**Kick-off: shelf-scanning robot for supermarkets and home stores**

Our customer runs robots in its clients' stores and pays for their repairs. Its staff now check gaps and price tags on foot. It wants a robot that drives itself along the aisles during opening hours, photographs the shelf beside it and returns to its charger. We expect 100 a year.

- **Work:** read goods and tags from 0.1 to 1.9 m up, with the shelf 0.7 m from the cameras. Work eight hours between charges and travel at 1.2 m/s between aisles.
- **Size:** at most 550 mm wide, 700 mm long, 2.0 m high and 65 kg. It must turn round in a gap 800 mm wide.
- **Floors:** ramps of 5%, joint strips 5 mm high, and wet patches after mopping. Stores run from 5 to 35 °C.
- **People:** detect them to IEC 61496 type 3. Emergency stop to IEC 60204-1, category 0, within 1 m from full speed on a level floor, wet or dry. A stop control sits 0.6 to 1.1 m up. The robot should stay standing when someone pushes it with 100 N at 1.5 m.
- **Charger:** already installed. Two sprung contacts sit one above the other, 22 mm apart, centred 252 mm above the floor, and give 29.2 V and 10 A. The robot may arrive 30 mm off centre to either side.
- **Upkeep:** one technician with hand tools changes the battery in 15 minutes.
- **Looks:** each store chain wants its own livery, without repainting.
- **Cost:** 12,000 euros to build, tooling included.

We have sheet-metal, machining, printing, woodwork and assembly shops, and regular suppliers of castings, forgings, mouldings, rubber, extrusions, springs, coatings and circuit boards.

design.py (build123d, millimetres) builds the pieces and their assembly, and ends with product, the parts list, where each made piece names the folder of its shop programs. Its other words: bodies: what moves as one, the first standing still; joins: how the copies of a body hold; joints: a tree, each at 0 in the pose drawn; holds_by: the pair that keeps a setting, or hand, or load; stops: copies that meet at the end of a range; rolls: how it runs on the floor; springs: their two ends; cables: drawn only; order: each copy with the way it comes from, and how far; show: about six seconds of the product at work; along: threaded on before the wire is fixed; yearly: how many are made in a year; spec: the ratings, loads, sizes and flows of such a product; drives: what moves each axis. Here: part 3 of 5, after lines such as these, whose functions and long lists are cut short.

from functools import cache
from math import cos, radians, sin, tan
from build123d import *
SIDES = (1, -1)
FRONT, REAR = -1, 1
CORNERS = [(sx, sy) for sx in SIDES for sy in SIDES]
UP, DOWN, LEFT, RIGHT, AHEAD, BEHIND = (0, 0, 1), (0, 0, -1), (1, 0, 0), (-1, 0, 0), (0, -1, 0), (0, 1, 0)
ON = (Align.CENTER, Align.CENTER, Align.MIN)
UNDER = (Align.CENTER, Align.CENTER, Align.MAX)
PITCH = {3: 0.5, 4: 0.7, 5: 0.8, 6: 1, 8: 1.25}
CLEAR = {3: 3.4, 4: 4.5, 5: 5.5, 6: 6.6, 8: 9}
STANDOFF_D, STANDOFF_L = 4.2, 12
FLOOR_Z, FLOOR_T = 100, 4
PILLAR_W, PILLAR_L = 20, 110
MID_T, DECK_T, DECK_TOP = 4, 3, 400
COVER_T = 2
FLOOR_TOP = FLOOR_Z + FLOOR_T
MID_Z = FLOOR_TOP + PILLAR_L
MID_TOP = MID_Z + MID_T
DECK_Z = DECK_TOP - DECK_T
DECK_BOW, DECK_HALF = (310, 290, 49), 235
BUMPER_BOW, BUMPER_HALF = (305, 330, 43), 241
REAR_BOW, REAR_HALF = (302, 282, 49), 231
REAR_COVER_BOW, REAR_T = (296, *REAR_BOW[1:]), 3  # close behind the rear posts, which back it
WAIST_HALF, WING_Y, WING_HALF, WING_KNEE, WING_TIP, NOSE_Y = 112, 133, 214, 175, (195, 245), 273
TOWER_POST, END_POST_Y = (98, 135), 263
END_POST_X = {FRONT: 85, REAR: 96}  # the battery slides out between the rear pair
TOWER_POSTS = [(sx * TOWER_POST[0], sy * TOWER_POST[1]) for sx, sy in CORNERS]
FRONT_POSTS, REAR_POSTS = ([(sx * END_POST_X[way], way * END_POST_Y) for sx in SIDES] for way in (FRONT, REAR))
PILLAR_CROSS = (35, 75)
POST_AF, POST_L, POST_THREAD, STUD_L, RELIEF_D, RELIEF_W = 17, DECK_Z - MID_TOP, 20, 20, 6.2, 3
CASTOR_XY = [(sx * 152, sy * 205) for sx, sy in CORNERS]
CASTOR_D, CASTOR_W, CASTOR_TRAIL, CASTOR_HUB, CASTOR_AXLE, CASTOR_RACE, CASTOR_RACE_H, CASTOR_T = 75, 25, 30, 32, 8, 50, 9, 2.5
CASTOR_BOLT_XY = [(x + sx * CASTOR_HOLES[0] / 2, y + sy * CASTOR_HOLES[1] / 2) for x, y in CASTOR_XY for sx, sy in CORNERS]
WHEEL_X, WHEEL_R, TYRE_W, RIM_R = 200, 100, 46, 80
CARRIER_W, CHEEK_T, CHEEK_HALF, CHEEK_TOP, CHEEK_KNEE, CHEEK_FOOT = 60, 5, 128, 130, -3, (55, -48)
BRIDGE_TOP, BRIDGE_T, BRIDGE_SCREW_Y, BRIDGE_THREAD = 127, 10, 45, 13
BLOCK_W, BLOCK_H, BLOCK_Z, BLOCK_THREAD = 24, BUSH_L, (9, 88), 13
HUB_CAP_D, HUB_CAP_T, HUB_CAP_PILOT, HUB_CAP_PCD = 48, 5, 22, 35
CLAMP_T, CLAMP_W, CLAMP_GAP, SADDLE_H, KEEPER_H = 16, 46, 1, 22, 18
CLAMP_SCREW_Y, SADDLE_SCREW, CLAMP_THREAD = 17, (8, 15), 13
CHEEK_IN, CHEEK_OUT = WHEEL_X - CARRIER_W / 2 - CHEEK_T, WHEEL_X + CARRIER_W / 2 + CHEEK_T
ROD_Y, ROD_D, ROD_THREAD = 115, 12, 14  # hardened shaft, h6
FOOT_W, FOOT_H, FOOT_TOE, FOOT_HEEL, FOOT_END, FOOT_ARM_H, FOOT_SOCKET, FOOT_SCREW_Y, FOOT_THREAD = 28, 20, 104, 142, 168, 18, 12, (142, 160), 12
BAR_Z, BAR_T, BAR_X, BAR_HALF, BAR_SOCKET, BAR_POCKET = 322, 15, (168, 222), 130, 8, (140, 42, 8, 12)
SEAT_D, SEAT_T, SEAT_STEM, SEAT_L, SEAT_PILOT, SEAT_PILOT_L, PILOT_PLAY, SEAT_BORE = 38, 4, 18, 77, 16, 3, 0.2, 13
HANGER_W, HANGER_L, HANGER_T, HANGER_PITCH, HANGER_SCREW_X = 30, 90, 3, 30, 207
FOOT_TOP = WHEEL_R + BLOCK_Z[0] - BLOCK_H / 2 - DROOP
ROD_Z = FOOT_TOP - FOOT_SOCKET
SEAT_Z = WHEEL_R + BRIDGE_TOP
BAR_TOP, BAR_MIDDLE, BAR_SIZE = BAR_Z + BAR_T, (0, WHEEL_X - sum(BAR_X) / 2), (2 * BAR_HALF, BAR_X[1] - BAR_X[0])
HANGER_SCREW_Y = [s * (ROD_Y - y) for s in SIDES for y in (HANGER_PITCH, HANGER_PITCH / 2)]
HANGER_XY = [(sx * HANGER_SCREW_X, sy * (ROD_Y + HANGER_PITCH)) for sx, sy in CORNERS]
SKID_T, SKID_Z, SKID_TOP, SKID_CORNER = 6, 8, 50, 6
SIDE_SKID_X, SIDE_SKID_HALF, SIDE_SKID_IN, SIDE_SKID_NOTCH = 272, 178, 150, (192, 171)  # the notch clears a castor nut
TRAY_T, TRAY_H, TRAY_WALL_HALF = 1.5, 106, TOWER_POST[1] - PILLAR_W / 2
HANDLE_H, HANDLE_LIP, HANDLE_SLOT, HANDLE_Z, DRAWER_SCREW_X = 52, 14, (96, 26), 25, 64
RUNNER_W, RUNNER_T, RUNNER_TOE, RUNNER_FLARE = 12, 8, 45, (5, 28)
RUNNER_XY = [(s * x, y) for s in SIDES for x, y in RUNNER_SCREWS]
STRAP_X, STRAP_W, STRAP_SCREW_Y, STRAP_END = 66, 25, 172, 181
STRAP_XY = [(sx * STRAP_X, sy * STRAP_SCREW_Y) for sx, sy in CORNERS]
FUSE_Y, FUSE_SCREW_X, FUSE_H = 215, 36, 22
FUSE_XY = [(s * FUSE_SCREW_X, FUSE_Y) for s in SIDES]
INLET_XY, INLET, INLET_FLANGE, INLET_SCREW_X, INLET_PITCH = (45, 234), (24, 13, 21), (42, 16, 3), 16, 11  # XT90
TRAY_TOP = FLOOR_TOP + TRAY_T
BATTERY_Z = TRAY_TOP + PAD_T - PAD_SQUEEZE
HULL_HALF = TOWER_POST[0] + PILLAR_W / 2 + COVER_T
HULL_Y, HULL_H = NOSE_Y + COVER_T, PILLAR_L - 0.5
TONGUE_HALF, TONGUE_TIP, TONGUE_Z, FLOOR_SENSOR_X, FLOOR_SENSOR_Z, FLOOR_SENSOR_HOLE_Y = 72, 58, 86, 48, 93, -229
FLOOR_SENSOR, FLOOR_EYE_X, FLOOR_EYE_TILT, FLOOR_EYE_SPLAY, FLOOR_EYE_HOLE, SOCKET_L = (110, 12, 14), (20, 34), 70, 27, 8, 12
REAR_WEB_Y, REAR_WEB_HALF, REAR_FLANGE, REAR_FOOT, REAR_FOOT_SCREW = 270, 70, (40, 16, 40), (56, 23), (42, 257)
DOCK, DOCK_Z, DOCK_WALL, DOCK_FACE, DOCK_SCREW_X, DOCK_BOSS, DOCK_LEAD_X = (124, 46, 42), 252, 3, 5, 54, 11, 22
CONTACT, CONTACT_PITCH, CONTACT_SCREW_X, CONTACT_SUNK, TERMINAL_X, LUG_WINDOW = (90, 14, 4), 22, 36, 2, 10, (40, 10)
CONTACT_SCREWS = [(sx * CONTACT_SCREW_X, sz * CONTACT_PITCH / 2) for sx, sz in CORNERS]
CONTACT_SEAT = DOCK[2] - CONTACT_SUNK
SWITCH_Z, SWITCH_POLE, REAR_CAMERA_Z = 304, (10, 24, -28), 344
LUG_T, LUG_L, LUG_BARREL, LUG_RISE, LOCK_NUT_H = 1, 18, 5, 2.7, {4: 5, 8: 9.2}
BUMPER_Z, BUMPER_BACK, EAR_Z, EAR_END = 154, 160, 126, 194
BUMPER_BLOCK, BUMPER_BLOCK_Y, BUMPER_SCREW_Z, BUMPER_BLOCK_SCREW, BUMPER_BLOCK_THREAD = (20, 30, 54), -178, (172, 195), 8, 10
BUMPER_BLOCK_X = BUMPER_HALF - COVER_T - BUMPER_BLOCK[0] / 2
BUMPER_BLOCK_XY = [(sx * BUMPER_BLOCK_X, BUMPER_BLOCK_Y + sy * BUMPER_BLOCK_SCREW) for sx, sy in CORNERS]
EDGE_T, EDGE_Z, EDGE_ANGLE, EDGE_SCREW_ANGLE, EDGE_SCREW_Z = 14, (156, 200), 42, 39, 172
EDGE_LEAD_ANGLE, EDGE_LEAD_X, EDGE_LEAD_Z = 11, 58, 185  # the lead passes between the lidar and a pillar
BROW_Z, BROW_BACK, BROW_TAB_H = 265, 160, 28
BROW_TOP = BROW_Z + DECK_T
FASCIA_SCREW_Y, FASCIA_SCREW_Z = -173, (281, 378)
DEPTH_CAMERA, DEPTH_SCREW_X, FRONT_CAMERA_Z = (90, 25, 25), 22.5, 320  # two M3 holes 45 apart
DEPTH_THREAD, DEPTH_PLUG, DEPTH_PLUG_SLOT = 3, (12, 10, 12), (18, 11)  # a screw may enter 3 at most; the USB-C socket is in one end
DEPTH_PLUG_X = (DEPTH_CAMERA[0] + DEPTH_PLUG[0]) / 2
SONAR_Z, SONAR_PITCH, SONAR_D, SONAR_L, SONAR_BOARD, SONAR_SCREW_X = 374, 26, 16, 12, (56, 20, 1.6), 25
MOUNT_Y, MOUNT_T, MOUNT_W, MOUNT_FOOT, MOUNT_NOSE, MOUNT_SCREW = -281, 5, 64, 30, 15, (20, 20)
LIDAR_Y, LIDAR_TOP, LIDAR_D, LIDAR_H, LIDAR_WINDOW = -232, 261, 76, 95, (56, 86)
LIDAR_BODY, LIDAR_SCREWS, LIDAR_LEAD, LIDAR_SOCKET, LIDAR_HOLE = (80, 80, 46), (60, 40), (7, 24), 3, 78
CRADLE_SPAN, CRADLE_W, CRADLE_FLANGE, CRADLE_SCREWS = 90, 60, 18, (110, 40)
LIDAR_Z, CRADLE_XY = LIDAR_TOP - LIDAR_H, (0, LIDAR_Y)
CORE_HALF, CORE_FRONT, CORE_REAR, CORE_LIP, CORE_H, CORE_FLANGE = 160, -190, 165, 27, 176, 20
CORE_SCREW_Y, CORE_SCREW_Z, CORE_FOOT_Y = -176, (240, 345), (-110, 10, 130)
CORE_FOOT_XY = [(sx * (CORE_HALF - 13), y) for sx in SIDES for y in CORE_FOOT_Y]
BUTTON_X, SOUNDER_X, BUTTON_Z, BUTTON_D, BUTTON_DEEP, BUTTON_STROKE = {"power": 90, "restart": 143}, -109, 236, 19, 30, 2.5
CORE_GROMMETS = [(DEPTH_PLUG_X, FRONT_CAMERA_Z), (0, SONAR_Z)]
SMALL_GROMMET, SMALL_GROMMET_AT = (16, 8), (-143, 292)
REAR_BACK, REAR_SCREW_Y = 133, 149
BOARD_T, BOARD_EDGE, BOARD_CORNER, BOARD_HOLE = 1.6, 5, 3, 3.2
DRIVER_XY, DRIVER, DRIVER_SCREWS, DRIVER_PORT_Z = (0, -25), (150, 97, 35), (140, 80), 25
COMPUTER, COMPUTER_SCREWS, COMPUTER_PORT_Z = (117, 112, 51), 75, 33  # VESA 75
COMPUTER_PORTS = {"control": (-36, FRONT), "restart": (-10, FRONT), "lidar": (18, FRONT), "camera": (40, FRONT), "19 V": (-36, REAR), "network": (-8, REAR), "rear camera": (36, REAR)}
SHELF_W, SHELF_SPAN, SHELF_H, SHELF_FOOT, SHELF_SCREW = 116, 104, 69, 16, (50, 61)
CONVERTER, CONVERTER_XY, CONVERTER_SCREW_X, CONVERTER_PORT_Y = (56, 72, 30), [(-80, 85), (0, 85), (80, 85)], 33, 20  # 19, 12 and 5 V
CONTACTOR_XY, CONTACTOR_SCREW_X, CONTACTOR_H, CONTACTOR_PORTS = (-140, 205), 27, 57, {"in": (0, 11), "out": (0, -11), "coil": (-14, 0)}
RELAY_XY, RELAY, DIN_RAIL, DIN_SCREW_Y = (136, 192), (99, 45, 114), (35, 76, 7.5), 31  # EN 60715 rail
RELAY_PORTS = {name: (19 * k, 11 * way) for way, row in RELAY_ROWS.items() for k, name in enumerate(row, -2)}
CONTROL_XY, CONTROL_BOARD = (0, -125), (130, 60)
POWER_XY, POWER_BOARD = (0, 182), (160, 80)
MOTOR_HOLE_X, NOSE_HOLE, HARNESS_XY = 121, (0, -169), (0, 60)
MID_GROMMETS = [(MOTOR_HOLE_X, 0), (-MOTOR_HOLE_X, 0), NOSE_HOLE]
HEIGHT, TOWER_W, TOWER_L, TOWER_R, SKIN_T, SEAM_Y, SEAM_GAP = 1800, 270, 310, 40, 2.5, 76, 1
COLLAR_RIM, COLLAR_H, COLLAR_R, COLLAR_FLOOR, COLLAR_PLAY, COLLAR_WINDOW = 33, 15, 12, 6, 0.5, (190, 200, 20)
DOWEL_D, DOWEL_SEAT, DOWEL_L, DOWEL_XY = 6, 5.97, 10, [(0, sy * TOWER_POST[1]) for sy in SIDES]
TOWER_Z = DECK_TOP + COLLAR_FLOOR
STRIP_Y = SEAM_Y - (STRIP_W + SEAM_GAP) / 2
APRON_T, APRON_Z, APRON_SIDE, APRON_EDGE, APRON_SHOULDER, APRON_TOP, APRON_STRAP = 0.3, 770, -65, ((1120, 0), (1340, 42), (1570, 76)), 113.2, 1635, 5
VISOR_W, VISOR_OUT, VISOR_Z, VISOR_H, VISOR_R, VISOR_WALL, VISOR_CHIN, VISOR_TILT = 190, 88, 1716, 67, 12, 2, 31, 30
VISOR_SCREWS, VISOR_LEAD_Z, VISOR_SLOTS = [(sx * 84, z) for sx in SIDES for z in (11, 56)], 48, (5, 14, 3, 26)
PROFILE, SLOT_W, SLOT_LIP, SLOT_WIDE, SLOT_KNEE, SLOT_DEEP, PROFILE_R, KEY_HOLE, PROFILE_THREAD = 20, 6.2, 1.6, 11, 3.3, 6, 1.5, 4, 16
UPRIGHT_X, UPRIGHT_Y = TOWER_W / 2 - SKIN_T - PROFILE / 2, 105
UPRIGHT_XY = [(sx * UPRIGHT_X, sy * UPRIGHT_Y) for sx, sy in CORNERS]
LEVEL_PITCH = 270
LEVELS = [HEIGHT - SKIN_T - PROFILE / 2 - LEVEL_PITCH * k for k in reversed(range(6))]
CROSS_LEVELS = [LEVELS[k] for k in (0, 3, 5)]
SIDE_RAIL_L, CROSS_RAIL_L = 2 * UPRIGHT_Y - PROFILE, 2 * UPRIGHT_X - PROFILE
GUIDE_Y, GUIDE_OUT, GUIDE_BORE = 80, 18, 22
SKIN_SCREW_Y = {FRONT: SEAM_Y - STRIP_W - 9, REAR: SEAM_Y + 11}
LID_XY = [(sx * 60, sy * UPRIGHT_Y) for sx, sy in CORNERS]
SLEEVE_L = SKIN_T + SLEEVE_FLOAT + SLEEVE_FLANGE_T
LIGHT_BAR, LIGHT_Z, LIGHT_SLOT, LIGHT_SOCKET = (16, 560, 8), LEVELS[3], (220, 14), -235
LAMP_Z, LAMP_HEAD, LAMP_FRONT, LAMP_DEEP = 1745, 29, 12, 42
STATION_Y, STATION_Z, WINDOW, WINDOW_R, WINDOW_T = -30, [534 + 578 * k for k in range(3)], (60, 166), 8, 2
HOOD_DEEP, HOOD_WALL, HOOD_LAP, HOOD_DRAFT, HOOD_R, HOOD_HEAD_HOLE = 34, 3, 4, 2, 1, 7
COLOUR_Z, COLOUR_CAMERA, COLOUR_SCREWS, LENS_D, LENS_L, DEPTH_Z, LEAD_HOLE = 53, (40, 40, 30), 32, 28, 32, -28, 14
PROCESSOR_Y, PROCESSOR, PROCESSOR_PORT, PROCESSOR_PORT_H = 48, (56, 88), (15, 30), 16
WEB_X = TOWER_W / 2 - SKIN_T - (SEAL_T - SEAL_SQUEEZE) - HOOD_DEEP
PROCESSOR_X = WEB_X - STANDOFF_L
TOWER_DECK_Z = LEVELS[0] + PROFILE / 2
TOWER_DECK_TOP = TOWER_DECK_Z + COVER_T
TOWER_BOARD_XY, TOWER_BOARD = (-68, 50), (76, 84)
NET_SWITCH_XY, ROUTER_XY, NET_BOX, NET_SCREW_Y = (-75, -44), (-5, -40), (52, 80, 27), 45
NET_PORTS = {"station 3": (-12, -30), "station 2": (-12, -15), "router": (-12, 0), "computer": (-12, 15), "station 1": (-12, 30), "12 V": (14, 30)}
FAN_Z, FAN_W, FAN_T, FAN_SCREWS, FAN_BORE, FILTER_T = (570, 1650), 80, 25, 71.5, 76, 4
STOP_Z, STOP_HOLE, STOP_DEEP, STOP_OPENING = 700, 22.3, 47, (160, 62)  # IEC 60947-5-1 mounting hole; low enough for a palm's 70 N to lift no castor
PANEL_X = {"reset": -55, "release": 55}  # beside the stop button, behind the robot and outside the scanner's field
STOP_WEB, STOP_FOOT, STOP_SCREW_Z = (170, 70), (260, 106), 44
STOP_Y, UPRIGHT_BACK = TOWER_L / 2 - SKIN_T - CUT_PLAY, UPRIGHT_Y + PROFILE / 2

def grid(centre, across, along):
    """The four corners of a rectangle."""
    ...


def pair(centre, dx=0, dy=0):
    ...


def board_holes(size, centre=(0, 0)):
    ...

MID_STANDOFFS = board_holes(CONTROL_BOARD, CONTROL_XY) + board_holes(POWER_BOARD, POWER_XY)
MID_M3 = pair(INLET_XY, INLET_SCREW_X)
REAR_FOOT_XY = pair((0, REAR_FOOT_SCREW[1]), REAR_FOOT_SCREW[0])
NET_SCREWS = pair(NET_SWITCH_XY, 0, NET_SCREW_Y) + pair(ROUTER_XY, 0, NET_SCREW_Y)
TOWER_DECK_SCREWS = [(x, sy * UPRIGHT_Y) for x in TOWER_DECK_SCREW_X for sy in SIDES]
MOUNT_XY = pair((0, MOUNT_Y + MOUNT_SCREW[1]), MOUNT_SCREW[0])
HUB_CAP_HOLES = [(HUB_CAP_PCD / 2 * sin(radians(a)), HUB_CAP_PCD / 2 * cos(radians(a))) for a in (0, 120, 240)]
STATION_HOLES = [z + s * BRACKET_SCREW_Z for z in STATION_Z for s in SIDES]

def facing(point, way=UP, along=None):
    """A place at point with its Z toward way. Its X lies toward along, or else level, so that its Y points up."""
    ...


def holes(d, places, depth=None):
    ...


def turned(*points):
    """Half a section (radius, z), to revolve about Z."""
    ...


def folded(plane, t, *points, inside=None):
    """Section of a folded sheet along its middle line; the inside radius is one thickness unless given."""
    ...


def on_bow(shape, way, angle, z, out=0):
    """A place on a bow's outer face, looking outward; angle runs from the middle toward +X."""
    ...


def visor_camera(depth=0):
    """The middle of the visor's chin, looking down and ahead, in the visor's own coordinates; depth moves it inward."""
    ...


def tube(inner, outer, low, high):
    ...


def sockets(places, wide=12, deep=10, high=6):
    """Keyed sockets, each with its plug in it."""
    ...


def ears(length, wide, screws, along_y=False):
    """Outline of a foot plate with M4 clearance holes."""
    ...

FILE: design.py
@cache
def make_computer():
    wide, deep, high = COMPUTER
    with BuildPart() as computer:
        with BuildSketch():
            RectangleRounded(wide, deep, 10)
        extrude(amount=high)
        with Locations((0, 0, high)), GridLocations(8, 0, 12, 1):
            Box(4, deep, 8, align=UNDER, mode=Mode.SUBTRACT)  # cooling ribs
        sockets([facing((x, way * deep / 2, COMPUTER_PORT_Z), (0, way, 0)) for x, way in COMPUTER_PORTS.values()], 14, 9, 3)
        holes(4, grid((0, 0), COMPUTER_SCREWS, COMPUTER_SCREWS), 8)
    return computer.part


@cache
def make_converter():
    wide, long, high = CONVERTER
    with BuildPart() as converter:
        extrude(ears(2 * CONVERTER_SCREW_X + 10, 24, pair((0, 0), CONVERTER_SCREW_X)), 2)
        Box(wide, long, high - 4, align=ON)
        with Locations((0, 0, high - 4)), GridLocations(36, 0, 2, 1), GridLocations(7, 0, 3, 1):
            Box(3, long, 6, align=UNDER, mode=Mode.SUBTRACT)  # cooling ribs
        sockets([(0, s * CONVERTER_PORT_Y, high - 4) for s in SIDES], high=4)
    return converter.part


@cache
def make_contactor():
    with BuildPart() as contactor:
        extrude(ears(2 * CONTACTOR_SCREW_X + 12, 20, pair((0, 0), CONTACTOR_SCREW_X)), 2)
        Cylinder(21, CONTACTOR_H - 6, align=ON)
        sockets([(x, y, CONTACTOR_H - 6) for x, y in CONTACTOR_PORTS.values()], 9, 9)
    return contactor.part


@cache
def make_din_rail():
    wide, long, high = DIN_RAIL
    with BuildPart() as din:
        extrude(folded(Plane.XZ, 1, (-wide / 2, high - 0.5), (-13, high - 0.5), (-13, 0.5), (13, 0.5), (13, high - 0.5), (wide / 2, high - 0.5), inside=0.5), long / 2, both=True)
        holes(CLEAR[4], pair((0, 0), 0, DIN_SCREW_Y))
    return din.part


@cache
def make_safety_relay():
    """The origin is on the rail's face; its hooks reach under the rail's lips."""
    long, wide, high = RELAY
    with BuildPart() as relay:
        with Locations((0, 0, -3)):
            Box(long, wide, high - 3, align=ON)
        Box(DIN_RAIL[0], wide, 1, align=UNDER, mode=Mode.SUBTRACT)
        Box(DIN_RAIL[0] - 4, wide, 3, align=UNDER, mode=Mode.SUBTRACT)
        sockets([(x, y, high - 6) for x, y in RELAY_PORTS.values()], 17, 18)
    return relay.part


@cache
def make_lidar():
    """The scan plane lies in the conical window, 67 above the base."""
    r, body, (low, high) = LIDAR_D / 2, LIDAR_BODY[2], LIDAR_WINDOW
    with BuildPart() as lidar:
        with BuildSketch():
            RectangleRounded(*LIDAR_BODY[:2], 8)
        extrude(amount=body)
        revolve(turned((0, body), (r, body), (r, low), (r - 8, low), (r - 2, high), (r, high), (r, LIDAR_H - 3), (r - 3, LIDAR_H), (0, LIDAR_H)))
        sockets([facing((s * LIDAR_LEAD[0], LIDAR_BODY[1] / 2, LIDAR_LEAD[1]), BEHIND) for s in SIDES], high=LIDAR_SOCKET)
        holes(4, grid((0, 0), *LIDAR_SCREWS), 8)
    return lidar.part


@cache
def make_depth_camera():
    """Looks along Z; the socket is in its +X end."""
    long, wide, deep = DEPTH_CAMERA
    with BuildPart() as camera:
        with BuildSketch():
            RectangleRounded(long, wide, 9)
        extrude(amount=deep)
        with BuildSketch(Plane.XY.offset(deep)):
            RectangleRounded(long - 7, wide - 2, 7)
        extrude(amount=-1, mode=Mode.SUBTRACT)
        holes(3, pair((0, 0), DEPTH_SCREW_X), DEPTH_THREAD)
    return camera.part


@cache
def make_depth_camera_plug():
    """Angled USB-C plug; its lead leaves backward."""
    with BuildPart() as plug:
        with Locations((DEPTH_PLUG_X, 0, 1)):
            Box(*DEPTH_PLUG, align=ON)
            Cylinder(3, 1, align=UNDER)
    return plug.part


@cache
def make_depth_camera_face():
    long, wide, deep = DEPTH_CAMERA
    with BuildPart() as face:
        with BuildSketch(Plane.XY.offset(deep)):
            RectangleRounded(long - 7, wide - 2, 7)
        extrude(amount=-1)
        holes(9, [(x, 0, deep) for x in (-32, -17, 4, 32)], 0.5)  # colour lens, two infrared lenses and the projector
    return face.part


@cache
def make_colour_camera():
    """The lens stands out along Z from the mounting face."""
    r = LENS_D / 2
    with BuildPart() as camera:
        Box(*COLOUR_CAMERA, align=UNDER)
        revolve(turned((0, 0), (12.7, 0), (12.7, 8), (r, 8), (r, LENS_L), (r - 2, LENS_L), (r - 5, LENS_L - 4), (0, LENS_L - 2)))  # C mount, 1 inch x 32
        sockets([facing((0, 0, -COLOUR_CAMERA[2]), DOWN)], high=3)
        holes(3, grid((0, 0), COLOUR_SCREWS, COLOUR_SCREWS), 7)
    return camera.part


@cache
def make_sonar():
    with BuildPart() as sonar:
        Box(*SONAR_BOARD, align=ON)
        with Locations(*[(s * SONAR_PITCH / 2, 0, SONAR_BOARD[2]) for s in SIDES]):
            Cylinder(SONAR_D / 2, SONAR_L, align=ON)
        holes(SONAR_D - 5, [(s * SONAR_PITCH / 2, 0, SONAR_BOARD[2] + SONAR_L) for s in SIDES], 2)
        holes(3.2, pair((0, 0), SONAR_SCREW_X), 2 * SONAR_BOARD[2])
    return sonar.part


@cache
def make_sonar_mesh():
    return tube(0, SONAR_D / 2 - 2.5, SONAR_BOARD[2] + SONAR_L - 2, SONAR_BOARD[2] + SONAR_L - 1)


@cache
def make_floor_sensor():
    """Four infrared range finders in a bar: two look straight down, and two from its face at the floor 325 ahead of the front castors."""
    tilt, splay = radians(FLOOR_EYE_TILT), radians(FLOOR_EYE_SPLAY)
    under, middle = -FLOOR_SENSOR[1] / 2, -FLOOR_SENSOR[2] / 2
    with BuildPart() as sensor:
        Box(*FLOOR_SENSOR, align=UNDER)
        with Locations((0, 0, -FLOOR_SENSOR[2])):
            Cylinder(5, SOCKET_L, align=UNDER)  # socket, with its plug in it
        holes(4, pair((0, 0), FLOOR_SENSOR_X), 9)
        holes(7, [facing((s * FLOOR_EYE_X[0], under, middle), AHEAD) for s in SIDES], 1)
        holes(5, [Plane((s * FLOOR_EYE_X[1], 0, 0), z_dir=(s * sin(tilt) * sin(splay), -cos(tilt), sin(tilt) * cos(splay))).location for s in SIDES], 5)
    return sensor.part


@cache
def make_safety_edge():
    """Rubber contact strip on the bumper."""
    low, high = (z - BUMPER_Z for z in EDGE_Z)
    centre = Vector(0, FRONT * (BUMPER_BOW[0] - BUMPER_BOW[1]), 0)
    start = Vector(-sin(radians(EDGE_ANGLE)), -cos(radians(EDGE_ANGLE)), 0)
    with BuildPart() as edge:
        with BuildSketch(Plane(centre, start, start.cross(Vector(UP)))) as section:
            with Locations((BUMPER_BOW[1], low)):
                Rectangle(EDGE_T, high - low, align=Align.MIN)
            fillet(section.vertices().group_by(Axis.X)[-1], 7)
        revolve(axis=Axis(centre, UP), revolution_arc=2 * EDGE_ANGLE)
        screws = [on_bow(BUMPER_BOW, FRONT, s * EDGE_SCREW_ANGLE, EDGE_SCREW_Z - BUMPER_Z, EDGE_T) for s in SIDES]
        holes(CLEAR[4], screws, 2 * EDGE_T)
        holes(9, screws, 2)
        with Locations(on_bow(BUMPER_BOW, FRONT, EDGE_LEAD_ANGLE, EDGE_LEAD_Z - BUMPER_Z, 1)):
            Cylinder(4, SOCKET_L + 1, align=UNDER)  # socket, with its plug in it
    return edge.part


@cache
def make_processor():
    with BuildPart() as processor:
        Box(*PROCESSOR, BOARD_T, align=ON)
        holes(3.2, board_holes(PROCESSOR))
        sockets([(k * PROCESSOR_PORT[0], s * PROCESSOR_PORT[1], BOARD_T) for k in (-1, 0, 1) for s in SIDES], 10, 10, PROCESSOR_PORT_H - BOARD_T)
    return processor.part


@cache
def make_processor_sink():
    with BuildPart() as sink:
        with Locations((0, 0, BOARD_T)):
            Box(48, 44, 20, align=ON)
        with Locations((0, 0, BOARD_T + 5)), GridLocations(6, 0, 7, 1):
            Box(4, 44, 15, align=ON, mode=Mode.SUBTRACT)
    return sink.part


def network_box(ports):
    """A flanged network unit: ports along its top, and a supply socket."""
    with BuildPart() as box:
        extrude(ears(2 * NET_SCREW_Y + 10, 24, pair((0, 0), 0, NET_SCREW_Y), along_y=True), 2)
        Box(*NET_BOX[:2], NET_BOX[2] - 3, align=ON)
        sockets([(*NET_PORTS[name], NET_BOX[2] - 3) for name in ports], 14, 12, 3)
    return box.part


@cache
def make_network_switch():
    return network_box(NET_PORTS)


@cache
def make_router():
    with BuildPart() as router:
        add(network_box(["router", "12 V"]))
        with Locations(*[(14, y, NET_BOX[2] - 3) for y in (-30, 5)]):
            Cone(5, 3.5, 110, align=ON)  # aerials
    return router.part

@cache
def make_fan_frame():
    with BuildPart() as frame:
        with BuildSketch():
            RectangleRounded(FAN_W, FAN_W, 4)
            Circle(FAN_BORE / 2, mode=Mode.SUBTRACT)
        extrude(amount=FAN_T)
        with BuildSketch():  # struts that hold the motor
            Circle(17)
            Rectangle(FAN_W - 2, 4)
            Rectangle(4, FAN_W - 2)
        extrude(amount=3)
        holes(4.3, grid((0, 0), FAN_SCREWS, FAN_SCREWS))
    return frame.part


@cache
def make_fan_rotor():
    with BuildPart() as rotor:
        with Locations((0, 0, 3)):
            Cylinder(17, FAN_T - 5, align=ON)
        with Locations((0, 0, 14)), PolarLocations(26, 7):
            Box(21, 20, 1.2, rotation=(45, 0, 0))
    return rotor.part


@cache
def make_fan_filter():
    """Finger guard; its snap-on cover and filter mat are drawn as one with it"""
    with BuildPart() as guard:
        with BuildSketch():
            RectangleRounded(FAN_W + 4, FAN_W + 4, 6)
            for k in range(-4, 5):
                with Locations((0, 8 * k)):
                    Rectangle(70 - 2.5 * k * k, 5, mode=Mode.SUBTRACT)
        extrude(amount=FILTER_T)
        holes(CLEAR[4], grid((0, 0), FAN_SCREWS, FAN_SCREWS))
    return guard.part


# ---------------------------------------------------------------- where each copy stands


def level(points, z, way=UP):
    return [facing((x, y, z), way) for x, y in points]


def flanks(x, points, outward=True):
    """Places (y, z) on both sides of the robot."""
    return [facing((s * x, y, z), (s if outward else -s, 0, 0)) for s in SIDES for y, z in points]


def on(parents, *places):
    return [parent * place for parent in parents for place in places]


def drives(*places):
    """The right drive unit is the left one, turned half round."""
    return on([Location(), Rot(0, 0, 180)], *places)


def ahead(x, y, z):
    return facing((x, y, z), AHEAD)


def behind(x, y, z):
    return facing((x, y, z), BEHIND)


FLIP = Rot(180, 0, 0)
RODS = pair((WHEEL_X, 0), 0, ROD_Y)
HUBS = drives(facing((WHEEL_X, 0, WHEEL_R), LEFT))
BLOCKS = drives(*[Pos(x, y, WHEEL_R + z + BLOCK_H / 2) for x, y in RODS for z in BLOCK_Z])
CHEEK_HOLES = [(s * ROD_Y, WHEEL_R + z) for s in SIDES for z in BLOCK_Z]
BRIDGE_HOLES = pair((0, SEAT_Z - BRIDGE_T / 2), BRIDGE_SCREW_Y)
CLAMP_X = CHEEK_IN - CLAMP_T / 2
CASTORS = [Pos(x, y, FLOOR_Z) * Rot(0, 0, -90) for x, y in CASTOR_XY]
DOCK_AT = behind(0, REAR_WEB_Y, DOCK_Z)
SWITCH_AT = behind(0, REAR_WEB_Y, SWITCH_Z)
CONTACTS = on([DOCK_AT], *level(pair((0, 0), 0, CONTACT_PITCH / 2), CONTACT_SEAT))
LUGS = on(CONTACTS, facing((TERMINAL_X, 0, 0), DOWN, RIGHT))  # each is clamped to its contact with only metal in the stack
DRAWER_SCREWS = pair((0, FLOOR_TOP + HANDLE_Z), DRAWER_SCREW_X)
SOUNDER_AT, *BUTTONS = [ahead(x, CORE_FRONT, BUTTON_Z) for x in (SOUNDER_X, *BUTTON_X.values())]
EDGE_SCREWS = [on_bow(BUMPER_BOW, FRONT, s * EDGE_SCREW_ANGLE, EDGE_SCREW_Z) for s in SIDES]
EDGE_SOCKET = on_bow(BUMPER_BOW, FRONT, EDGE_LEAD_ANGLE, EDGE_LEAD_Z, -SOCKET_L)
SONAR_AT, REAR_SONAR = ahead(0, MOUNT_Y - MOUNT_NOSE, SONAR_Z), behind(0, REAR_WEB_Y - COVER_T + STANDOFF_L, SONAR_Z)
SONAR_HOLES = pair((0, 0), SONAR_SCREW_X)
BASE_CAMERA, REAR_CAMERA = ahead(0, MOUNT_Y, FRONT_CAMERA_Z), behind(0, REAR_WEB_Y, REAR_CAMERA_Z)
VISOR_AT = Pos(0, -TOWER_L / 2, VISOR_Z)
VISOR_CAMERA = VISOR_AT * visor_camera(DEPTH_CAMERA[2] + 1).location
STATIONS = [facing((WEB_X, 0, z), LEFT) for z in STATION_Z]
STATION_CAMERAS = on(STATIONS, Pos(STATION_Y, DEPTH_Z, HOOD_WALL) * Rot(0, 0, 90))
DEPTH_CAMERAS = [BASE_CAMERA, VISOR_CAMERA, *STATION_CAMERAS, REAR_CAMERA]
DEPTH_HOLES = pair((0, 0), DEPTH_SCREW_X)
PROCESSORS = [facing((PROCESSOR_X, PROCESSOR_Y, z), RIGHT) for z in STATION_Z]
FANS = [behind(0, TOWER_L / 2, z) for z in FAN_Z]
FAN_FRAMES = [FANS[0] * Pos(0, 0, -SKIN_T - FAN_T), FANS[1] * Pos(0, 0, -SKIN_T) * FLIP]  # the lower one blows in, the upper one out
STOP_AT, RESET_BUTTON, RELEASE_BUTTON = [behind(x, STOP_Y, STOP_Z) for x in (0, *PANEL_X.values())]
LAMP_AT = behind(0, TOWER_L / 2, LAMP_Z)
STOP_SCREWS = grid((0, STOP_Z), 2 * UPRIGHT_X, 2 * STOP_SCREW_Z)
SKIN_SCREWS = [(y, z) for y in SKIN_SCREW_Y.values() for z in LEVELS]
BRACKET_SCREWS = [(s * UPRIGHT_Y, z) for z in STATION_HOLES for s in SIDES]
RAIL_FACE = UPRIGHT_X - PROFILE / 2
LIGHT_AT = facing((-RAIL_FACE, STRIP_Y, LIGHT_Z), LEFT)
LIGHT_HOLES = pair((0, 0), 0, LEVEL_PITCH)
SKIN_SLEEVES, LID_SLEEVES = flanks(TOWER_W / 2 - SKIN_T, SKIN_SCREWS), level(LID_XY, HEIGHT - SKIN_T)
BOARD_Z, TOWER_BOARD_Z = MID_Z + STANDOFF_L, TOWER_DECK_Z + STANDOFF_L
COMPUTER_Z = MID_TOP + SHELF_H
RELAY_Z = MID_TOP + DIN_RAIL[2]

PLACES = {
    "Floor plate": [Pos(0, 0, FLOOR_Z)],
    "Floor grommet": level([(0, FLOOR_SENSOR_HOLE_Y)], FLOOR_Z),
    "Pillar": [Pos(x, y, FLOOR_TOP) for x, y in TOWER_POSTS] + [Pos(x, y, FLOOR_TOP) * Rot(0, 0, 90) for x, y in FRONT_POSTS + REAR_POSTS],
    "Pillar screw": level(TOWER_POSTS, FLOOR_Z, DOWN) + level(FRONT_POSTS, MID_TOP),
    "Front skid": [Pos(0, 0, FLOOR_Z)],
    "Rear skid": [Pos(0, 0, FLOOR_Z)],
    "Skid screw": level(FRONT_POSTS + REAR_POSTS, FLOOR_Z - SKID_T, DOWN),
    "Side skid": drives(Pos(SIDE_SKID_X, 0, FLOOR_TOP)),
    "Castor plate": level(CASTOR_XY, FLOOR_Z),
    "Castor fork": CASTORS,
    "Castor wheel": CASTORS,
    "Castor bolt": level(CASTOR_BOLT_XY, FLOOR_Z - CASTOR_T, DOWN),
    "Castor nut": level(CASTOR_BOLT_XY, FLOOR_TOP),

    "Hub motor axle": HUBS,
    "Hub motor release spindle": HUBS,
    "Hub motor stator": HUBS,
    "Hub motor winding": on(HUBS, Location(), FLIP),
    "Hub motor brake magnet": HUBS,
    "Hub motor brake switch": HUBS,
    "Hub motor encoder board": HUBS,
    "Hub bearing inner ring": on(HUBS, Location(), FLIP),
    "Hub bearing outer ring": on(HUBS, Location(), FLIP),
    "Hub seal": on(HUBS, Location(), FLIP),
    "Hub motor magnets": HUBS,
    "Hub motor rotor ring": HUBS,
    "Hub motor shell": HUBS,
    "Hub motor cover": HUBS,
    "Hub motor brake disc": HUBS,
    "Hub motor encoder ring": HUBS,
    "Tyre": HUBS,

    "Inner cheek": drives(facing((CHEEK_IN, 0, WHEEL_R), LEFT)),
    "Outer cheek": drives(facing((CHEEK_OUT - CHEEK_T, 0, WHEEL_R), LEFT)),
    "Bridge": drives(Pos(WHEEL_X, 0, SEAT_Z)),
    "Bush block": BLOCKS,
    "Guide bush": BLOCKS,
    "Inner block screw": flanks(CHEEK_IN, CHEEK_HOLES, False),
    "Outer block screw": flanks(CHEEK_OUT, CHEEK_HOLES),
    "Inner bridge screw": flanks(CHEEK_IN, BRIDGE_HOLES, False),
    "Outer bridge screw": flanks(CHEEK_OUT, BRIDGE_HOLES),
    "Axle saddle": drives(facing((CLAMP_X, 0, WHEEL_R + CLAMP_GAP / 2), DOWN, BEHIND)),
    "Saddle screw": flanks(CHEEK_IN + CHEEK_T, pair((0, WHEEL_R + SADDLE_SCREW[1]), SADDLE_SCREW[0])),
    "Axle keeper": drives(facing((CLAMP_X, 0, WHEEL_R - CLAMP_GAP / 2), UP, BEHIND)),
    "Keeper screw": drives(*level(pair((CLAMP_X, 0), 0, CLAMP_SCREW_Y), WHEEL_R - CLAMP_GAP / 2 - KEEPER_H, DOWN)),
    "Hub cap": drives(facing((CHEEK_OUT, 0, WHEEL_R), LEFT)),
    "Hub cap screw": flanks(CHEEK_OUT + HUB_CAP_T, [(y, WHEEL_R + z) for y, z in HUB_CAP_HOLES]),
    "Spring seat": drives(*level(RODS, SEAT_Z)),

    "Rod foot": drives(Pos(WHEEL_X, ROD_Y, FOOT_TOP), Pos(WHEEL_X, -ROD_Y, FOOT_TOP) * Rot(0, 0, 180)),
    "Foot screw": level([(sx * WHEEL_X, sy * y) for sx, sy in CORNERS for y in FOOT_SCREW_Y], FLOOR_TOP + SKID_T),
    "Guide rod": drives(*level(RODS, ROD_Z)),
    "Lower rod screw": drives(*level(RODS, FOOT_TOP - FOOT_H, DOWN)),
    "Upper rod screw": drives(*level(RODS, BAR_TOP)),
    "Spring": drives(*level(RODS, SEAT_Z + SEAT_T)),
    "Bump stop": drives(*level(RODS, BAR_Z)),
    "Spring bar": drives(Pos(WHEEL_X, 0, BAR_Z) * Rot(0, 0, 90)),
    "Hanger": drives(*on(level(RODS, BAR_TOP), Rot(0, 0, 180))),
    "Hanger screw": drives(*level([(HANGER_SCREW_X, y) for y in HANGER_SCREW_Y], BAR_TOP + HANGER_T)),

    "Battery tray": [Pos(0, 0, FLOOR_TOP)],
    "Battery pad": [Pos(0, 0, TRAY_TOP)],
    "Battery": [Pos(0, 0, BATTERY_Z)],
    "Battery strap": level(pair((0, 0), STRAP_X), TRAY_TOP),
    "Tray stud": level(STRAP_XY + FUSE_XY, FLOOR_TOP),
    "Strap nut": level(STRAP_XY, TRAY_TOP + TRAY_T),
    "Main fuse": level([(0, FUSE_Y)], TRAY_TOP),
    "Fuse nut": level(FUSE_XY, TRAY_TOP + 2),
    "Drawer guide": [Pos(0, 0, FLOOR_TOP), Pos(0, 0, FLOOR_TOP + RUNNER_T) * Rot(0, 180, 0)],
    "Drawer guide screw": level(RUNNER_XY, FLOOR_TOP + RUNNER_T),
    "Drawer clinch nut": [ahead(x, NOSE_Y - TRAY_T, z) for x, z in DRAWER_SCREWS],
    "Drawer screw": [behind(x, HULL_Y, z) for x, z in DRAWER_SCREWS],
    "Battery socket": level([INLET_XY], MID_TOP),
    "Battery socket screw": level(MID_M3, MID_TOP + INLET_FLANGE[2]),
    "Battery plug": level([INLET_XY], MID_TOP),
    "Lower front cover": [Pos(0, 0, FLOOR_TOP)],
    "Lower rear cover": [Pos(0, 0, FLOOR_TOP)],
    "Lower cover screw": (flanks(HULL_HALF, [(s * TOWER_POST[1], FLOOR_TOP + z) for s in SIDES for z in PILLAR_CROSS])
                          + [facing((sx * END_POST_X[sy], sy * HULL_Y, FLOOR_TOP + z), (0, sy, 0)) for sx, sy in CORNERS for z in PILLAR_CROSS]),
    "Floor sensor": [ahead(0, -NOSE_Y, FLOOR_SENSOR_Z)],
    "Floor sensor screw": [ahead(s * FLOOR_SENSOR_X, -HULL_Y, FLOOR_SENSOR_Z) for s in SIDES],

    "Rear bracket": [Pos(0, 0, MID_TOP)],
    "Rear bracket screw": level(REAR_FOOT_XY, MID_TOP + COVER_T),
    "Rear standoff": on([REAR_SONAR], *level(SONAR_HOLES, -STANDOFF_L)),
    "Rear sonar screw": on([REAR_SONAR], *level(SONAR_HOLES, SONAR_BOARD[2])),
    "Rear camera screw": on([REAR_CAMERA], *level(DEPTH_HOLES, -COVER_T, DOWN)),
    "Dock insulator": [DOCK_AT],
    "Dock insert": on([DOCK_AT], *level(CONTACT_SCREWS, CONTACT_SEAT), *level(pair((0, 0), DOCK_SCREW_X), 0, DOWN)),
    "Dock contact": CONTACTS,
    "Contact screw": on(CONTACTS, *level(pair((0, 0), CONTACT_SCREW_X), CONTACT[2])),
    "Terminal screw": on(CONTACTS, Pos(TERMINAL_X, 0, CONTACT[2])),
    "Ring terminal": LUGS,
    "Terminal nut": on(LUGS, Pos(0, 0, LUG_T)),
    "Dock screw": on([DOCK_AT], *level(pair((0, 0), DOCK_SCREW_X), -COVER_T, DOWN)),
    "Main switch": [SWITCH_AT],
    "Main switch nut": [SWITCH_AT * Pos(0, 0, -COVER_T) * FLIP],

    "Middle deck": [Pos(0, 0, MID_Z)],
    "Deck standoff": level(MID_STANDOFFS, MID_Z),
    "Deck grommet": level(MID_GROMMETS, MID_Z),
    "Bumper block": level(pair((0, BUMPER_BLOCK_Y), BUMPER_BLOCK_X), MID_Z),
    "Bumper block screw": level(BUMPER_BLOCK_XY, MID_TOP),
    "Bumper": [Pos(0, 0, BUMPER_Z)],
    "Bumper screw": flanks(BUMPER_HALF, [(BUMPER_BLOCK_Y, z) for z in BUMPER_SCREW_Z]),
    "Safety edge": [Pos(0, 0, BUMPER_Z)],
    "Edge screw": on(EDGE_SCREWS, Pos(0, 0, EDGE_T - 2)),
    "Edge nut": on(EDGE_SCREWS, Pos(0, 0, -COVER_T - 0.03) * FLIP),
    "Post": level(TOWER_POSTS + REAR_POSTS, MID_TOP),

    "Motor driver": level([DRIVER_XY], MID_TOP),
    "Computer shelf": level([DRIVER_XY], MID_TOP),
    "Computer": level([DRIVER_XY], COMPUTER_Z),
    "Computer screw": level(grid(DRIVER_XY, COMPUTER_SCREWS, COMPUTER_SCREWS), COMPUTER_Z - COVER_T, DOWN),
    "Converter 19 V": level(CONVERTER_XY[:1], MID_TOP),
    "Converter 12 V": level(CONVERTER_XY[1:2], MID_TOP),
    "Converter 5 V": level(CONVERTER_XY[2:], MID_TOP),
    "Contactor": level([CONTACTOR_XY], MID_TOP),
    "Driver screw": level(grid(DRIVER_XY, *DRIVER_SCREWS), MID_TOP + 2),
    "Shelf screw": level(grid(DRIVER_XY, 2 * SHELF_SCREW[0], 2 * SHELF_SCREW[1]), MID_TOP + COVER_T),
    "Unit screw": level([p for xy in CONVERTER_XY for p in pair(xy, CONVERTER_SCREW_X)] + pair(CONTACTOR_XY, CONTACTOR_SCREW_X), MID_TOP + 2),
    "Relay rail": level([RELAY_XY], MID_TOP),
    "Relay rail screw": level(pair(RELAY_XY, 0, DIN_SCREW_Y), MID_TOP + 1),
    "Safety relay": level([RELAY_XY], RELAY_Z),
    "Power board": level([POWER_XY], BOARD_Z),
    "Control board": level([CONTROL_XY], BOARD_Z),
    "Board screw": level(MID_STANDOFFS, BOARD_Z + BOARD_T),
    "Lidar cradle": level([CRADLE_XY], LIDAR_Z),
    "Lidar": level([CRADLE_XY], LIDAR_Z),
    "Lidar screw": level(grid(CRADLE_XY, *LIDAR_SCREWS), LIDAR_Z - COVER_T, DOWN),
    "Cradle screw": level(grid(CRADLE_XY, *CRADLE_SCREWS), MID_Z - COVER_T, DOWN),

    "Core left": [Pos(0, 0, MID_TOP)],
    "Core right": [Pos(0, 0, MID_TOP)],
    "Core clinch nut": flanks(CORE_HALF - COVER_T, [(CORE_SCREW_Y, z) for z in CORE_SCREW_Z], False) + flanks(REAR_HALF - REAR_T - COVER_T, [(REAR_SCREW_Y, z) for z in CORE_SCREW_Z], False),
    "Core foot screw": level(CORE_FOOT_XY, MID_TOP + COVER_T),
    "Core front": [Pos(0, 0, MID_TOP)],
    "Core front screw": flanks(CORE_HALF + COVER_T, [(CORE_SCREW_Y, z) for z in CORE_SCREW_Z]),
    "Core grommet": ([behind(x, CORE_FRONT, z) for x, z in CORE_GROMMETS] + [behind(EDGE_LEAD_X, -HULL_Y, EDGE_LEAD_Z)]
                     + [ahead(DOCK_LEAD_X, REAR_WEB_Y, DOCK_Z), ahead(0, REAR_WEB_Y, SONAR_Z)]),
    "Small grommet": [behind(SMALL_GROMMET_AT[0], CORE_FRONT, SMALL_GROMMET_AT[1])],
    "Sounder": [SOUNDER_AT],
    "Sounder grille": [SOUNDER_AT],
    "Sounder nut": [SOUNDER_AT],
    "Push button": BUTTONS,
    "Push button face": BUTTONS,
    "Push button nut": BUTTONS,
    "Rear cover": [Pos(0, 0, MID_TOP)],
    "Rear cover screw": flanks(REAR_HALF, [(REAR_SCREW_Y, z) for z in CORE_SCREW_Z]),

    "Top deck": [Pos(0, 0, DECK_Z)],
    "Harness grommet": level([HARNESS_XY], DECK_Z),
    "Deck screw": level(HANGER_XY + REAR_POSTS + FRONT_POSTS, DECK_TOP),
    "Deck nut": level(HANGER_XY, DECK_Z - HANGER_T, DOWN),
    "Brow floor": [Pos(0, 0, BROW_Z)],
    "Brow post": level(FRONT_POSTS, BROW_TOP),
    "Brow screw": level(FRONT_POSTS, BROW_Z, DOWN),
    "Sensor mount": [Pos(0, MOUNT_Y, BROW_TOP)],
    "Mount screw": level(MOUNT_XY, BROW_Z, DOWN),
    "Mount nut": level(MOUNT_XY, BROW_TOP + MOUNT_T),
    "Sonar": [SONAR_AT, REAR_SONAR],
    "Sonar mesh": on([SONAR_AT, REAR_SONAR], *level(pair((0, 0), SONAR_PITCH / 2), 0)),
    "Sonar screw": on([SONAR_AT], *level(SONAR_HOLES, SONAR_BOARD[2])),
    "Depth camera": DEPTH_CAMERAS,
    "Depth camera face": DEPTH_CAMERAS,
    "Depth camera plug": DEPTH_CAMERAS,
    "Depth camera screw": on([BASE_CAMERA], *level(DEPTH_HOLES, -MOUNT_T, DOWN)) + on([VISOR_CAMERA, *STATION_CAMERAS], *level(DEPTH_HOLES, -HOOD_WALL - COVER_T, DOWN)),
    "Fascia": [Pos(0, 0, BROW_Z)],
    "Fascia clinch nut": flanks(DECK_HALF - DECK_T, [(FASCIA_SCREW_Y, z) for z in FASCIA_SCREW_Z], False),
    "Fascia screw": flanks(DECK_HALF + COVER_T, [(FASCIA_SCREW_Y, z) for z in FASCIA_SCREW_Z]),

    "Collar": [Pos(0, 0, DECK_TOP)],
    "Dowel": level(DOWEL_XY, TOWER_Z - DOWEL_L),
    "Tower bolt": level(TOWER_POSTS, TOWER_Z),
    "Upright": level(UPRIGHT_XY, TOWER_Z),
    "Upright screw": level(UPRIGHT_XY, DECK_TOP, DOWN),
    "Side rail": [behind(s * UPRIGHT_X, 0, z) for z in LEVELS for s in SIDES],
    "Side rail screw": [facing((sx * UPRIGHT_X, sy * (SIDE_RAIL_L / 2 + SLOT_LIP), z), (0, sy, 0)) for z in LEVELS for sx, sy in CORNERS],
    "Cross rail": [facing((0, s * UPRIGHT_Y, z), LEFT) for z in CROSS_LEVELS for s in SIDES],
    "Cross rail screw": flanks(CROSS_RAIL_L / 2 + SLOT_LIP, [(s * UPRIGHT_Y, z) for z in CROSS_LEVELS for s in SIDES]),
    "Cable guide": [facing((-RAIL_FACE, s * GUIDE_Y, z), LEFT) for z in LEVELS[1:-1] for s in SIDES],
    "Light bar": [LIGHT_AT],
    "Light bar nut": on([LIGHT_AT], *level(LIGHT_HOLES, -SLOT_LIP)),
    "Light bar screw": on([LIGHT_AT], *level(LIGHT_HOLES, LIGHT_BAR[2])),
    "Tower deck": [Pos(0, 0, TOWER_DECK_Z)],
    "Tower deck nut": level(TOWER_DECK_SCREWS, TOWER_DECK_Z - SLOT_LIP),
    "Tower deck screw": level(TOWER_DECK_SCREWS, TOWER_DECK_TOP),
    "Tower grommet": level([HARNESS_XY], TOWER_DECK_Z),
    "Tower standoff": level(board_holes(TOWER_BOARD, TOWER_BOARD_XY), TOWER_DECK_Z),
    "Tower board": level([TOWER_BOARD_XY], TOWER_BOARD_Z),
    "Tower board screw": level(board_holes(TOWER_BOARD, TOWER_BOARD_XY), TOWER_BOARD_Z + BOARD_T),
    "Network switch": level([NET_SWITCH_XY], TOWER_DECK_TOP),
    "Router": level([ROUTER_XY], TOWER_DECK_TOP),
    "Network clinch nut": level(NET_SCREWS, TOWER_DECK_Z, DOWN),
    "Network screw": level(NET_SCREWS, TOWER_DECK_TOP + 2),

    "Station bracket": STATIONS,
    "Station nut": [facing((RAIL_FACE - COVER_T, y, z), RIGHT) for y, z in BRACKET_SCREWS],
    "Station screw": [facing((UPRIGHT_X + PROFILE / 2 - SLOT_DEEP, y, z), LEFT) for y, z in BRACKET_SCREWS],  # their heads lie in the outer slots
    "Camera hood": on(STATIONS, Pos(STATION_Y, 0)),
    "Colour camera": on(STATIONS, Pos(STATION_Y, COLOUR_Z, -COVER_T)),
    "Colour camera screw": on(STATIONS, *level(grid((STATION_Y, COLOUR_Z), COLOUR_SCREWS, COLOUR_SCREWS), 0)),
    "Station standoff": on(STATIONS, *level(board_holes(PROCESSOR, (PROCESSOR_Y, 0)), 0, DOWN)),
    "Image processor": PROCESSORS,
    "Processor heat sink": PROCESSORS,
    "Processor screw": on(PROCESSORS, *level(board_holes(PROCESSOR), BOARD_T)),
    "Light seal": on(STATIONS, Pos(STATION_Y, 0, HOOD_DEEP)),
    "Window": [facing((TOWER_W / 2, STATION_Y, z), LEFT) for z in STATION_Z],

    "Front skin": [Pos(0, 0, TOWER_Z)],
    "Rear skin": [Pos(0, 0, TOWER_Z)],
    "Skin nut": flanks(TOWER_W / 2 - SKIN_T - SLOT_LIP, SKIN_SCREWS),
    "Skin sleeve": SKIN_SLEEVES + LID_SLEEVES,
    "Skin screw": on(SKIN_SLEEVES, Pos(0, 0, SLEEVE_L)),
    "Lid": [Pos(0, 0, HEIGHT - SKIN_T)],
    "Lid nut": level(LID_XY, HEIGHT - SKIN_T - SLOT_LIP),
    "Lid screw": on(LID_SLEEVES, Pos(0, 0, SLEEVE_L)),
    "Trim strip": [facing((-TOWER_W / 2, STRIP_Y, (HEIGHT + DECK_TOP + COLLAR_H + 1) / 2), RIGHT)],
    "Apron": [Pos(0, 0, APRON_Z)],
    "Visor": [VISOR_AT],
    "Visor insert": on([VISOR_AT], *[behind(x, 0, z) for x, z in VISOR_SCREWS]),
    "Visor screw": on([VISOR_AT], *[behind(x, SKIN_T, z) for x, z in VISOR_SCREWS]),
    "Fan": FAN_FRAMES,
    "Fan rotor": FAN_FRAMES,
    "Fan filter": FANS,
    "Fan screw": on(FANS, *level(grid((0, 0), FAN_SCREWS, FAN_SCREWS), FILTER_T)),
    "Fan nut": on(FANS, *level(grid((0, 0), FAN_SCREWS, FAN_SCREWS), -SKIN_T - FAN_T, DOWN)),
    "Status lamp": [LAMP_AT],
    "Status lamp lens": [LAMP_AT],
    "Status lamp nut": [LAMP_AT * Pos(0, 0, COVER_T - SKIN_T)],
    "Stop bracket": [Pos(0, 0, STOP_Z)],
    "Stop bracket nut": [facing((x, UPRIGHT_BACK - SLOT_LIP, z), BEHIND, UP) for x, z in STOP_SCREWS],
    "Stop bracket screw": [behind(x, UPRIGHT_BACK + COVER_T, z) for x, z in STOP_SCREWS],
    "Stop button body": [STOP_AT],
    "Stop button head": [STOP_AT],
    "Stop button nut": [STOP_AT],
    "Stop button contacts": [STOP_AT],
    "Reset button": [RESET_BUTTON],
    "Reset button face": [RESET_BUTTON],
    "Reset button nut": [RESET_BUTTON],
    "Release button": [RELEASE_BUTTON],
    "Release button face": [RELEASE_BUTTON],
    "Release button nut": [RELEASE_BUTTON],
}


# ---------------------------------------------------------------- pieces

STEEL, SHEET, BAR, EXTRUSION = "mild steel S235", "aluminium 5052-H32", "aluminium 6061-T6", "aluminium 6063-T6"
BLACK, BLACK_ANODISED, BLACKENED, ZINC, WHITE = "black paint", "black anodised", "blackened steel", "zinc steel", "white plastic"
CASTOR = "swivel castor, top plate 77 x 67, 75 x 25 polyurethane, 75 kg"
HUB_MOTOR = "brushless hub motor 200 x 46, 24 V 200 W, 5 N m, with N35SH magnets, Hall sensors, 1024-line encoder and 5 N m spring brake of 6 W with hand release and monitoring switch"
MAIN_SWITCH = "two-pole battery isolator switch 50 A 32 V with key, 22 mm neck"
PUSH_BUTTON = "panel push button 19 mm, momentary, flush, 5 A"
RESET = "panel push button 19 mm, momentary, flush, blue, 5 A, lit 24 V"
HOLD_TO_RUN = "panel push button 19 mm, momentary, flush, yellow, 5 A, changeover"
SOUNDER = "panel sounder 19 mm, 80 dB, 5 V 0.2 W"
STATUS_LAMP = "signal lamp 22 mm, LED, red and green, 5 V 0.2 W"
BATTERY_CONNECTOR = "XT90 connector 40 A, panel socket and plug"
SONAR = "ultrasonic range sensor 40 kHz, 5 V 0.1 W"
DEPTH = "stereo depth camera 90 x 25 x 25, USB 5 V 2 W"
PROCESSOR_UNIT = "image processor module with storage and heat sink, 12 V 7 W"
FAN = "axial fan 80 x 80 x 25, 12 V 2 W, 64 m3/h"
STOP = "emergency stop button 22 mm, 40 mm head, twist release, 2 NC"


def made(folder, material, finish, **more):
    return {"folder": folder, "material": material, "finish": finish, **more}


def bought(name, finish, grams, **more):
    return {"bought": name, "finish": finish, "grams": grams, **more}


def female(d, points, start, end):
    return [{"male": False, "d": d, "pitch": PITCH[d], "from": [x, y, start], "to": [x, y, end]} for x, y in points]


def neck(d, pitch, start, end, male=True):
    return [{"male": male, "d": d, "pitch": pitch, "from": [0, 0, start], "to": [0, 0, end]}]


def slot_nut(d):
    return bought(f"slot nut with spring ball for profile 20, slot 6, M{d}, steel", "zinc steel", 2.6, threads=female(d, [(0, 0)], 0.8, -3.7))


def camera_screw(length):
    return bought(f"button head screw M3 x {length} with captive washer, steel", ZINC, 0.7, threads=neck(3, 0.5, 0, 0.5 - length))


PIECES = {
    "Floor plate": made("floor_plate", STEEL, BLACK),
    "Floor grommet": bought("rubber grommet for a 30 mm hole, 30 x 22, 4 mm panel", "black rubber", 4, material="rubber", flexible=True),

    "Pillar": made("pillar", BAR, "aluminium", threads=female(8, [(0, 0)], PILLAR_L, PILLAR_L - POST_THREAD)),
    "Pillar screw": {"bought": "ISO7380 M8x20", "finish": BLACKENED},
    "Front skid": made("front_skid", STEEL, BLACK),
    "Rear skid": made("rear_skid", STEEL, BLACK),
    "Skid screw": {"bought": "ISO7380 M8x25", "finish": BLACKENED},
    "Side skid": made("side_skid", STEEL, BLACK),
    "Castor plate": bought(CASTOR, "zinc steel", 153, material="zinc steel"),
    "Castor fork": bought(CASTOR, BLACKENED, 194, material="zinc steel"),
    "Castor wheel": bought(CASTOR, "dark grey rubber", 87, material="rubber"),
    "Castor bolt": {"bought": "ISO4017 M8x20"},
    "Castor nut": {"bought": "ISO10511 M8"},
    "Hub motor axle": bought(HUB_MOTOR, BLACKENED, 150, material="steel C45"),
    "Hub motor release spindle": bought(HUB_MOTOR, BLACKENED, 5, material="steel C45"),
    "Hub motor stator": bought(HUB_MOTOR, "steel", 1000, material="laminated silicon steel"),
    "Hub motor winding": bought(HUB_MOTOR, "copper", 170, material="copper"),
    "Hub motor brake magnet": bought(HUB_MOTOR, "zinc steel", 380, material="mild steel S235"),
    "Hub motor brake switch": bought(HUB_MOTOR, "black plastic", 2),
    "Hub motor encoder board": bought(HUB_MOTOR, "green plastic", 18),
    "Hub bearing inner ring": bought(HUB_MOTOR, "steel", 13, material="bearing steel 100Cr6"),
    "Hub bearing outer ring": bought(HUB_MOTOR, "steel", 24, material="bearing steel 100Cr6"),
    "Hub seal": bought(HUB_MOTOR, "black rubber", 3, material="rubber NBR"),
    "Hub motor magnets": bought(HUB_MOTOR, "nickel", 150, material="neodymium magnets"),
    "Hub motor rotor ring": bought(HUB_MOTOR, "steel", 295, material="mild steel S235"),
    "Hub motor shell": bought(HUB_MOTOR, BLACK, 488, material="aluminium A380"),
    "Hub motor cover": bought(HUB_MOTOR, BLACK, 210, material="aluminium A380"),
    "Hub motor brake disc": bought(HUB_MOTOR, "brown plastic", 40),
    "Hub motor encoder ring": bought(HUB_MOTOR, "black plastic", 18),
    "Tyre": bought(HUB_MOTOR, "dark grey rubber", 520, material="rubber"),
    "Inner cheek": made("inner_cheek", SHEET, BLACK),
    "Outer cheek": made("outer_cheek", SHEET, BLACK),
    "Bridge": made("bridge", BAR, BLACK_ANODISED),
    "Bush block": made("bush_block", BAR, BLACK_ANODISED),
    "Guide bush": bought("linear ball bush KH 1228, 12 x 19 x 28, sealed and greased", "steel", 18, material="bearing steel 100Cr6"),
    "Inner block screw": {"bought": "ISO7380 M6x16", "finish": ZINC},
    "Outer block screw": {"bought": "ISO7380 M6x16", "finish": ZINC},
    "Inner bridge screw": {"bought": "ISO7380 M5x16", "finish": ZINC},
    "Outer bridge screw": {"bought": "ISO7380 M5x16", "finish": ZINC},
    "Axle saddle": made("axle_saddle", BAR, BLACK_ANODISED),
    "Saddle screw": {"bought": "ISO10642 M5x20", "finish": ZINC},
    "Axle keeper": made("axle_keeper", BAR, BLACK_ANODISED),
    "Keeper screw": {"bought": "ISO4762 M5x30", "finish": ZINC},
    "Hub cap": made("hub_cap", BAR, "aluminium"),
    "Hub cap screw": {"bought": "ISO10642 M4x10", "finish": ZINC},
    "Spring seat": made("spring_seat", BAR, "aluminium"),
    "Rod foot": made("rod_foot", BAR, BLACK_ANODISED),
    "Foot screw": {"bought": "ISO7380 M6x20", "finish": BLACKENED},
    "Guide rod": made("guide_rod", "hardened shaft steel", "steel"),
    "Lower rod screw": {"bought": "ISO7380 M6x20", "finish": BLACKENED},
    "Upper rod screw": {"bought": "ISO4762 M6x16", "finish": ZINC},
    "Spring": made("spring", "spring steel", BLACKENED),
    "Bump stop": bought("hollow bump stop 18 x 11.6 x 15, polyurethane 90 Shore A", "black rubber", 3, material="TPU"),
    "Spring bar": made("spring_bar", BAR, "aluminium"),
    "Hanger": made("hanger", EXTRUSION, "aluminium"),
    "Hanger screw": {"bought": "ISO4762 M5x16", "finish": ZINC},
    "Battery tray": made("battery_tray", SHEET, BLACK),
    "Battery pad": made("battery_pad", "foam", "black foam"),
    "Battery": bought("nickel-based lithium-ion battery pack 25.2 V 60 Ah in a steel case, with protection board and thermistor", "#1d5fc0 paint", 9000),
    "Battery strap": made("battery_strap", SHEET, "aluminium"),
    "Tray stud": {"bought": "STUD M4x10"},
    "Strap nut": {"bought": "ISO10511 M4"},
    "Main fuse": bought("bolt-down fuse 40 A 32 V in a covered holder", "black plastic", 45),
    "Fuse nut": {"bought": "ISO10511 M4"},
    "Drawer guide": made("drawer_guide", "acetal (POM)", "black plastic"),
    "Drawer guide screw": {"bought": "ISO7380 M4x12", "finish": BLACKENED},
    "Drawer clinch nut": {"bought": "CLINCH M5"},
    "Drawer screw": {"bought": "ISO7380 M5x8", "finish": ZINC},
    "Battery socket": bought(BATTERY_CONNECTOR, "yellow plastic", 10),
    "Battery socket screw": {"bought": "ISO7380 M3x8", "finish": ZINC},
    "Battery plug": bought(BATTERY_CONNECTOR, "yellow plastic", 10),
    "Lower front cover": made("lower_front_cover", SHEET, BLACK),
    "Lower rear cover": made("lower_rear_cover", SHEET, BLACK),
    "Lower cover screw": {"bought": "ISO7380 M4x10", "finish": ZINC},
    "Floor sensor": bought("infrared floor-edge sensor bar with four range finders and an output for each, 5 V 0.3 W", "black plastic", 20, threads=female(4, pair((0, 0), FLOOR_SENSOR_X), 0, -9)),
    "Floor sensor screw": {"bought": "ISO7380 M4x10", "finish": ZINC},
    "Rear bracket": made("rear_bracket", SHEET, BLACK),
    "Rear bracket screw": {"bought": "ISO7380 M4x6", "finish": ZINC},
    "Rear standoff": {"bought": "STANDOFF M3x12"},
    "Rear sonar screw": {"bought": "ISO7380 M3x8", "finish": ZINC},
    "Rear camera screw": camera_screw(5),
    "Dock insulator": made("dock_insulator", "PA12", "black plastic"),
    "Dock insert": {"bought": "INSERT M4x6"},
    "Dock contact": made("dock_contact", "copper", "nickel"),
    "Contact screw": {"bought": "ISO10642 M4x10", "finish": ZINC},
    "Terminal screw": {"bought": "ISO10642 M4x12", "finish": ZINC},
    "Ring terminal": bought("crimp ring terminal M4, 2.5 mm2, tinned copper", "nickel", 1.2, material="copper"),
    "Terminal nut": {"bought": "ISO10511 M4"},
    "Dock screw": {"bought": "ISO7380 M4x8", "finish": ZINC},
    "Main switch": bought(MAIN_SWITCH, "red plastic", 120, threads=neck(22, 1.5, 0, 12)),
    "Main switch nut": bought(MAIN_SWITCH, "black plastic", 3, threads=neck(22, 1.5, -2, -5, False)),
    "Middle deck": made("middle_deck", SHEET, BLACK),
    "Deck standoff": {"bought": "STANDOFF M3x12"},
    "Deck grommet": bought("rubber grommet for a 30 mm hole, 30 x 22, 4 mm panel", "black rubber", 4, material="rubber", flexible=True),
    "Bumper block": made("bumper_block", BAR, BLACK_ANODISED),
    "Bumper block screw": {"bought": "ISO7380 M5x12", "finish": BLACKENED},
    "Bumper": made("bumper", SHEET, BLACK),
    "Bumper screw": {"bought": "ISO7380 M5x12", "finish": ZINC},
    "Safety edge": bought("pressure-sensitive safety edge 14 x 44 x 490, with end caps and 8k2 resistor", "black plastic", 220),
    "Edge screw": {"bought": "ISO7380 M4x20", "finish": ZINC},
    "Edge nut": {"bought": "ISO10511 M4"},
    "Post": made("post", BAR, BLACK_ANODISED, threads=neck(8, 1.25, -RELIEF_W, -STUD_L)),
    "Motor driver": bought("two-axis brushless servo driver 24 V, 2 x 15 A, 30 A peak, with inrush limiter, two-channel safe torque off, separate logic and brake supplies and RS-485", "dark grey paint", 430),
    "Computer shelf": made("computer_shelf", SHEET, "aluminium"),
    "Computer": bought("fanless navigation computer 19 V 25 W, VESA 75", "grey paint", 620, threads=female(4, grid((0, 0), COMPUTER_SCREWS, COMPUTER_SCREWS), 0, 8)),
    "Computer screw": {"bought": "ISO7380 M4x8", "finish": ZINC},
    "Converter 19 V": bought("potted DC-DC converter 24 V to 19 V, 5 A", "aluminium", 170),
    "Converter 12 V": bought("potted DC-DC converter 24 V to 12 V, 8 A", "aluminium", 170),
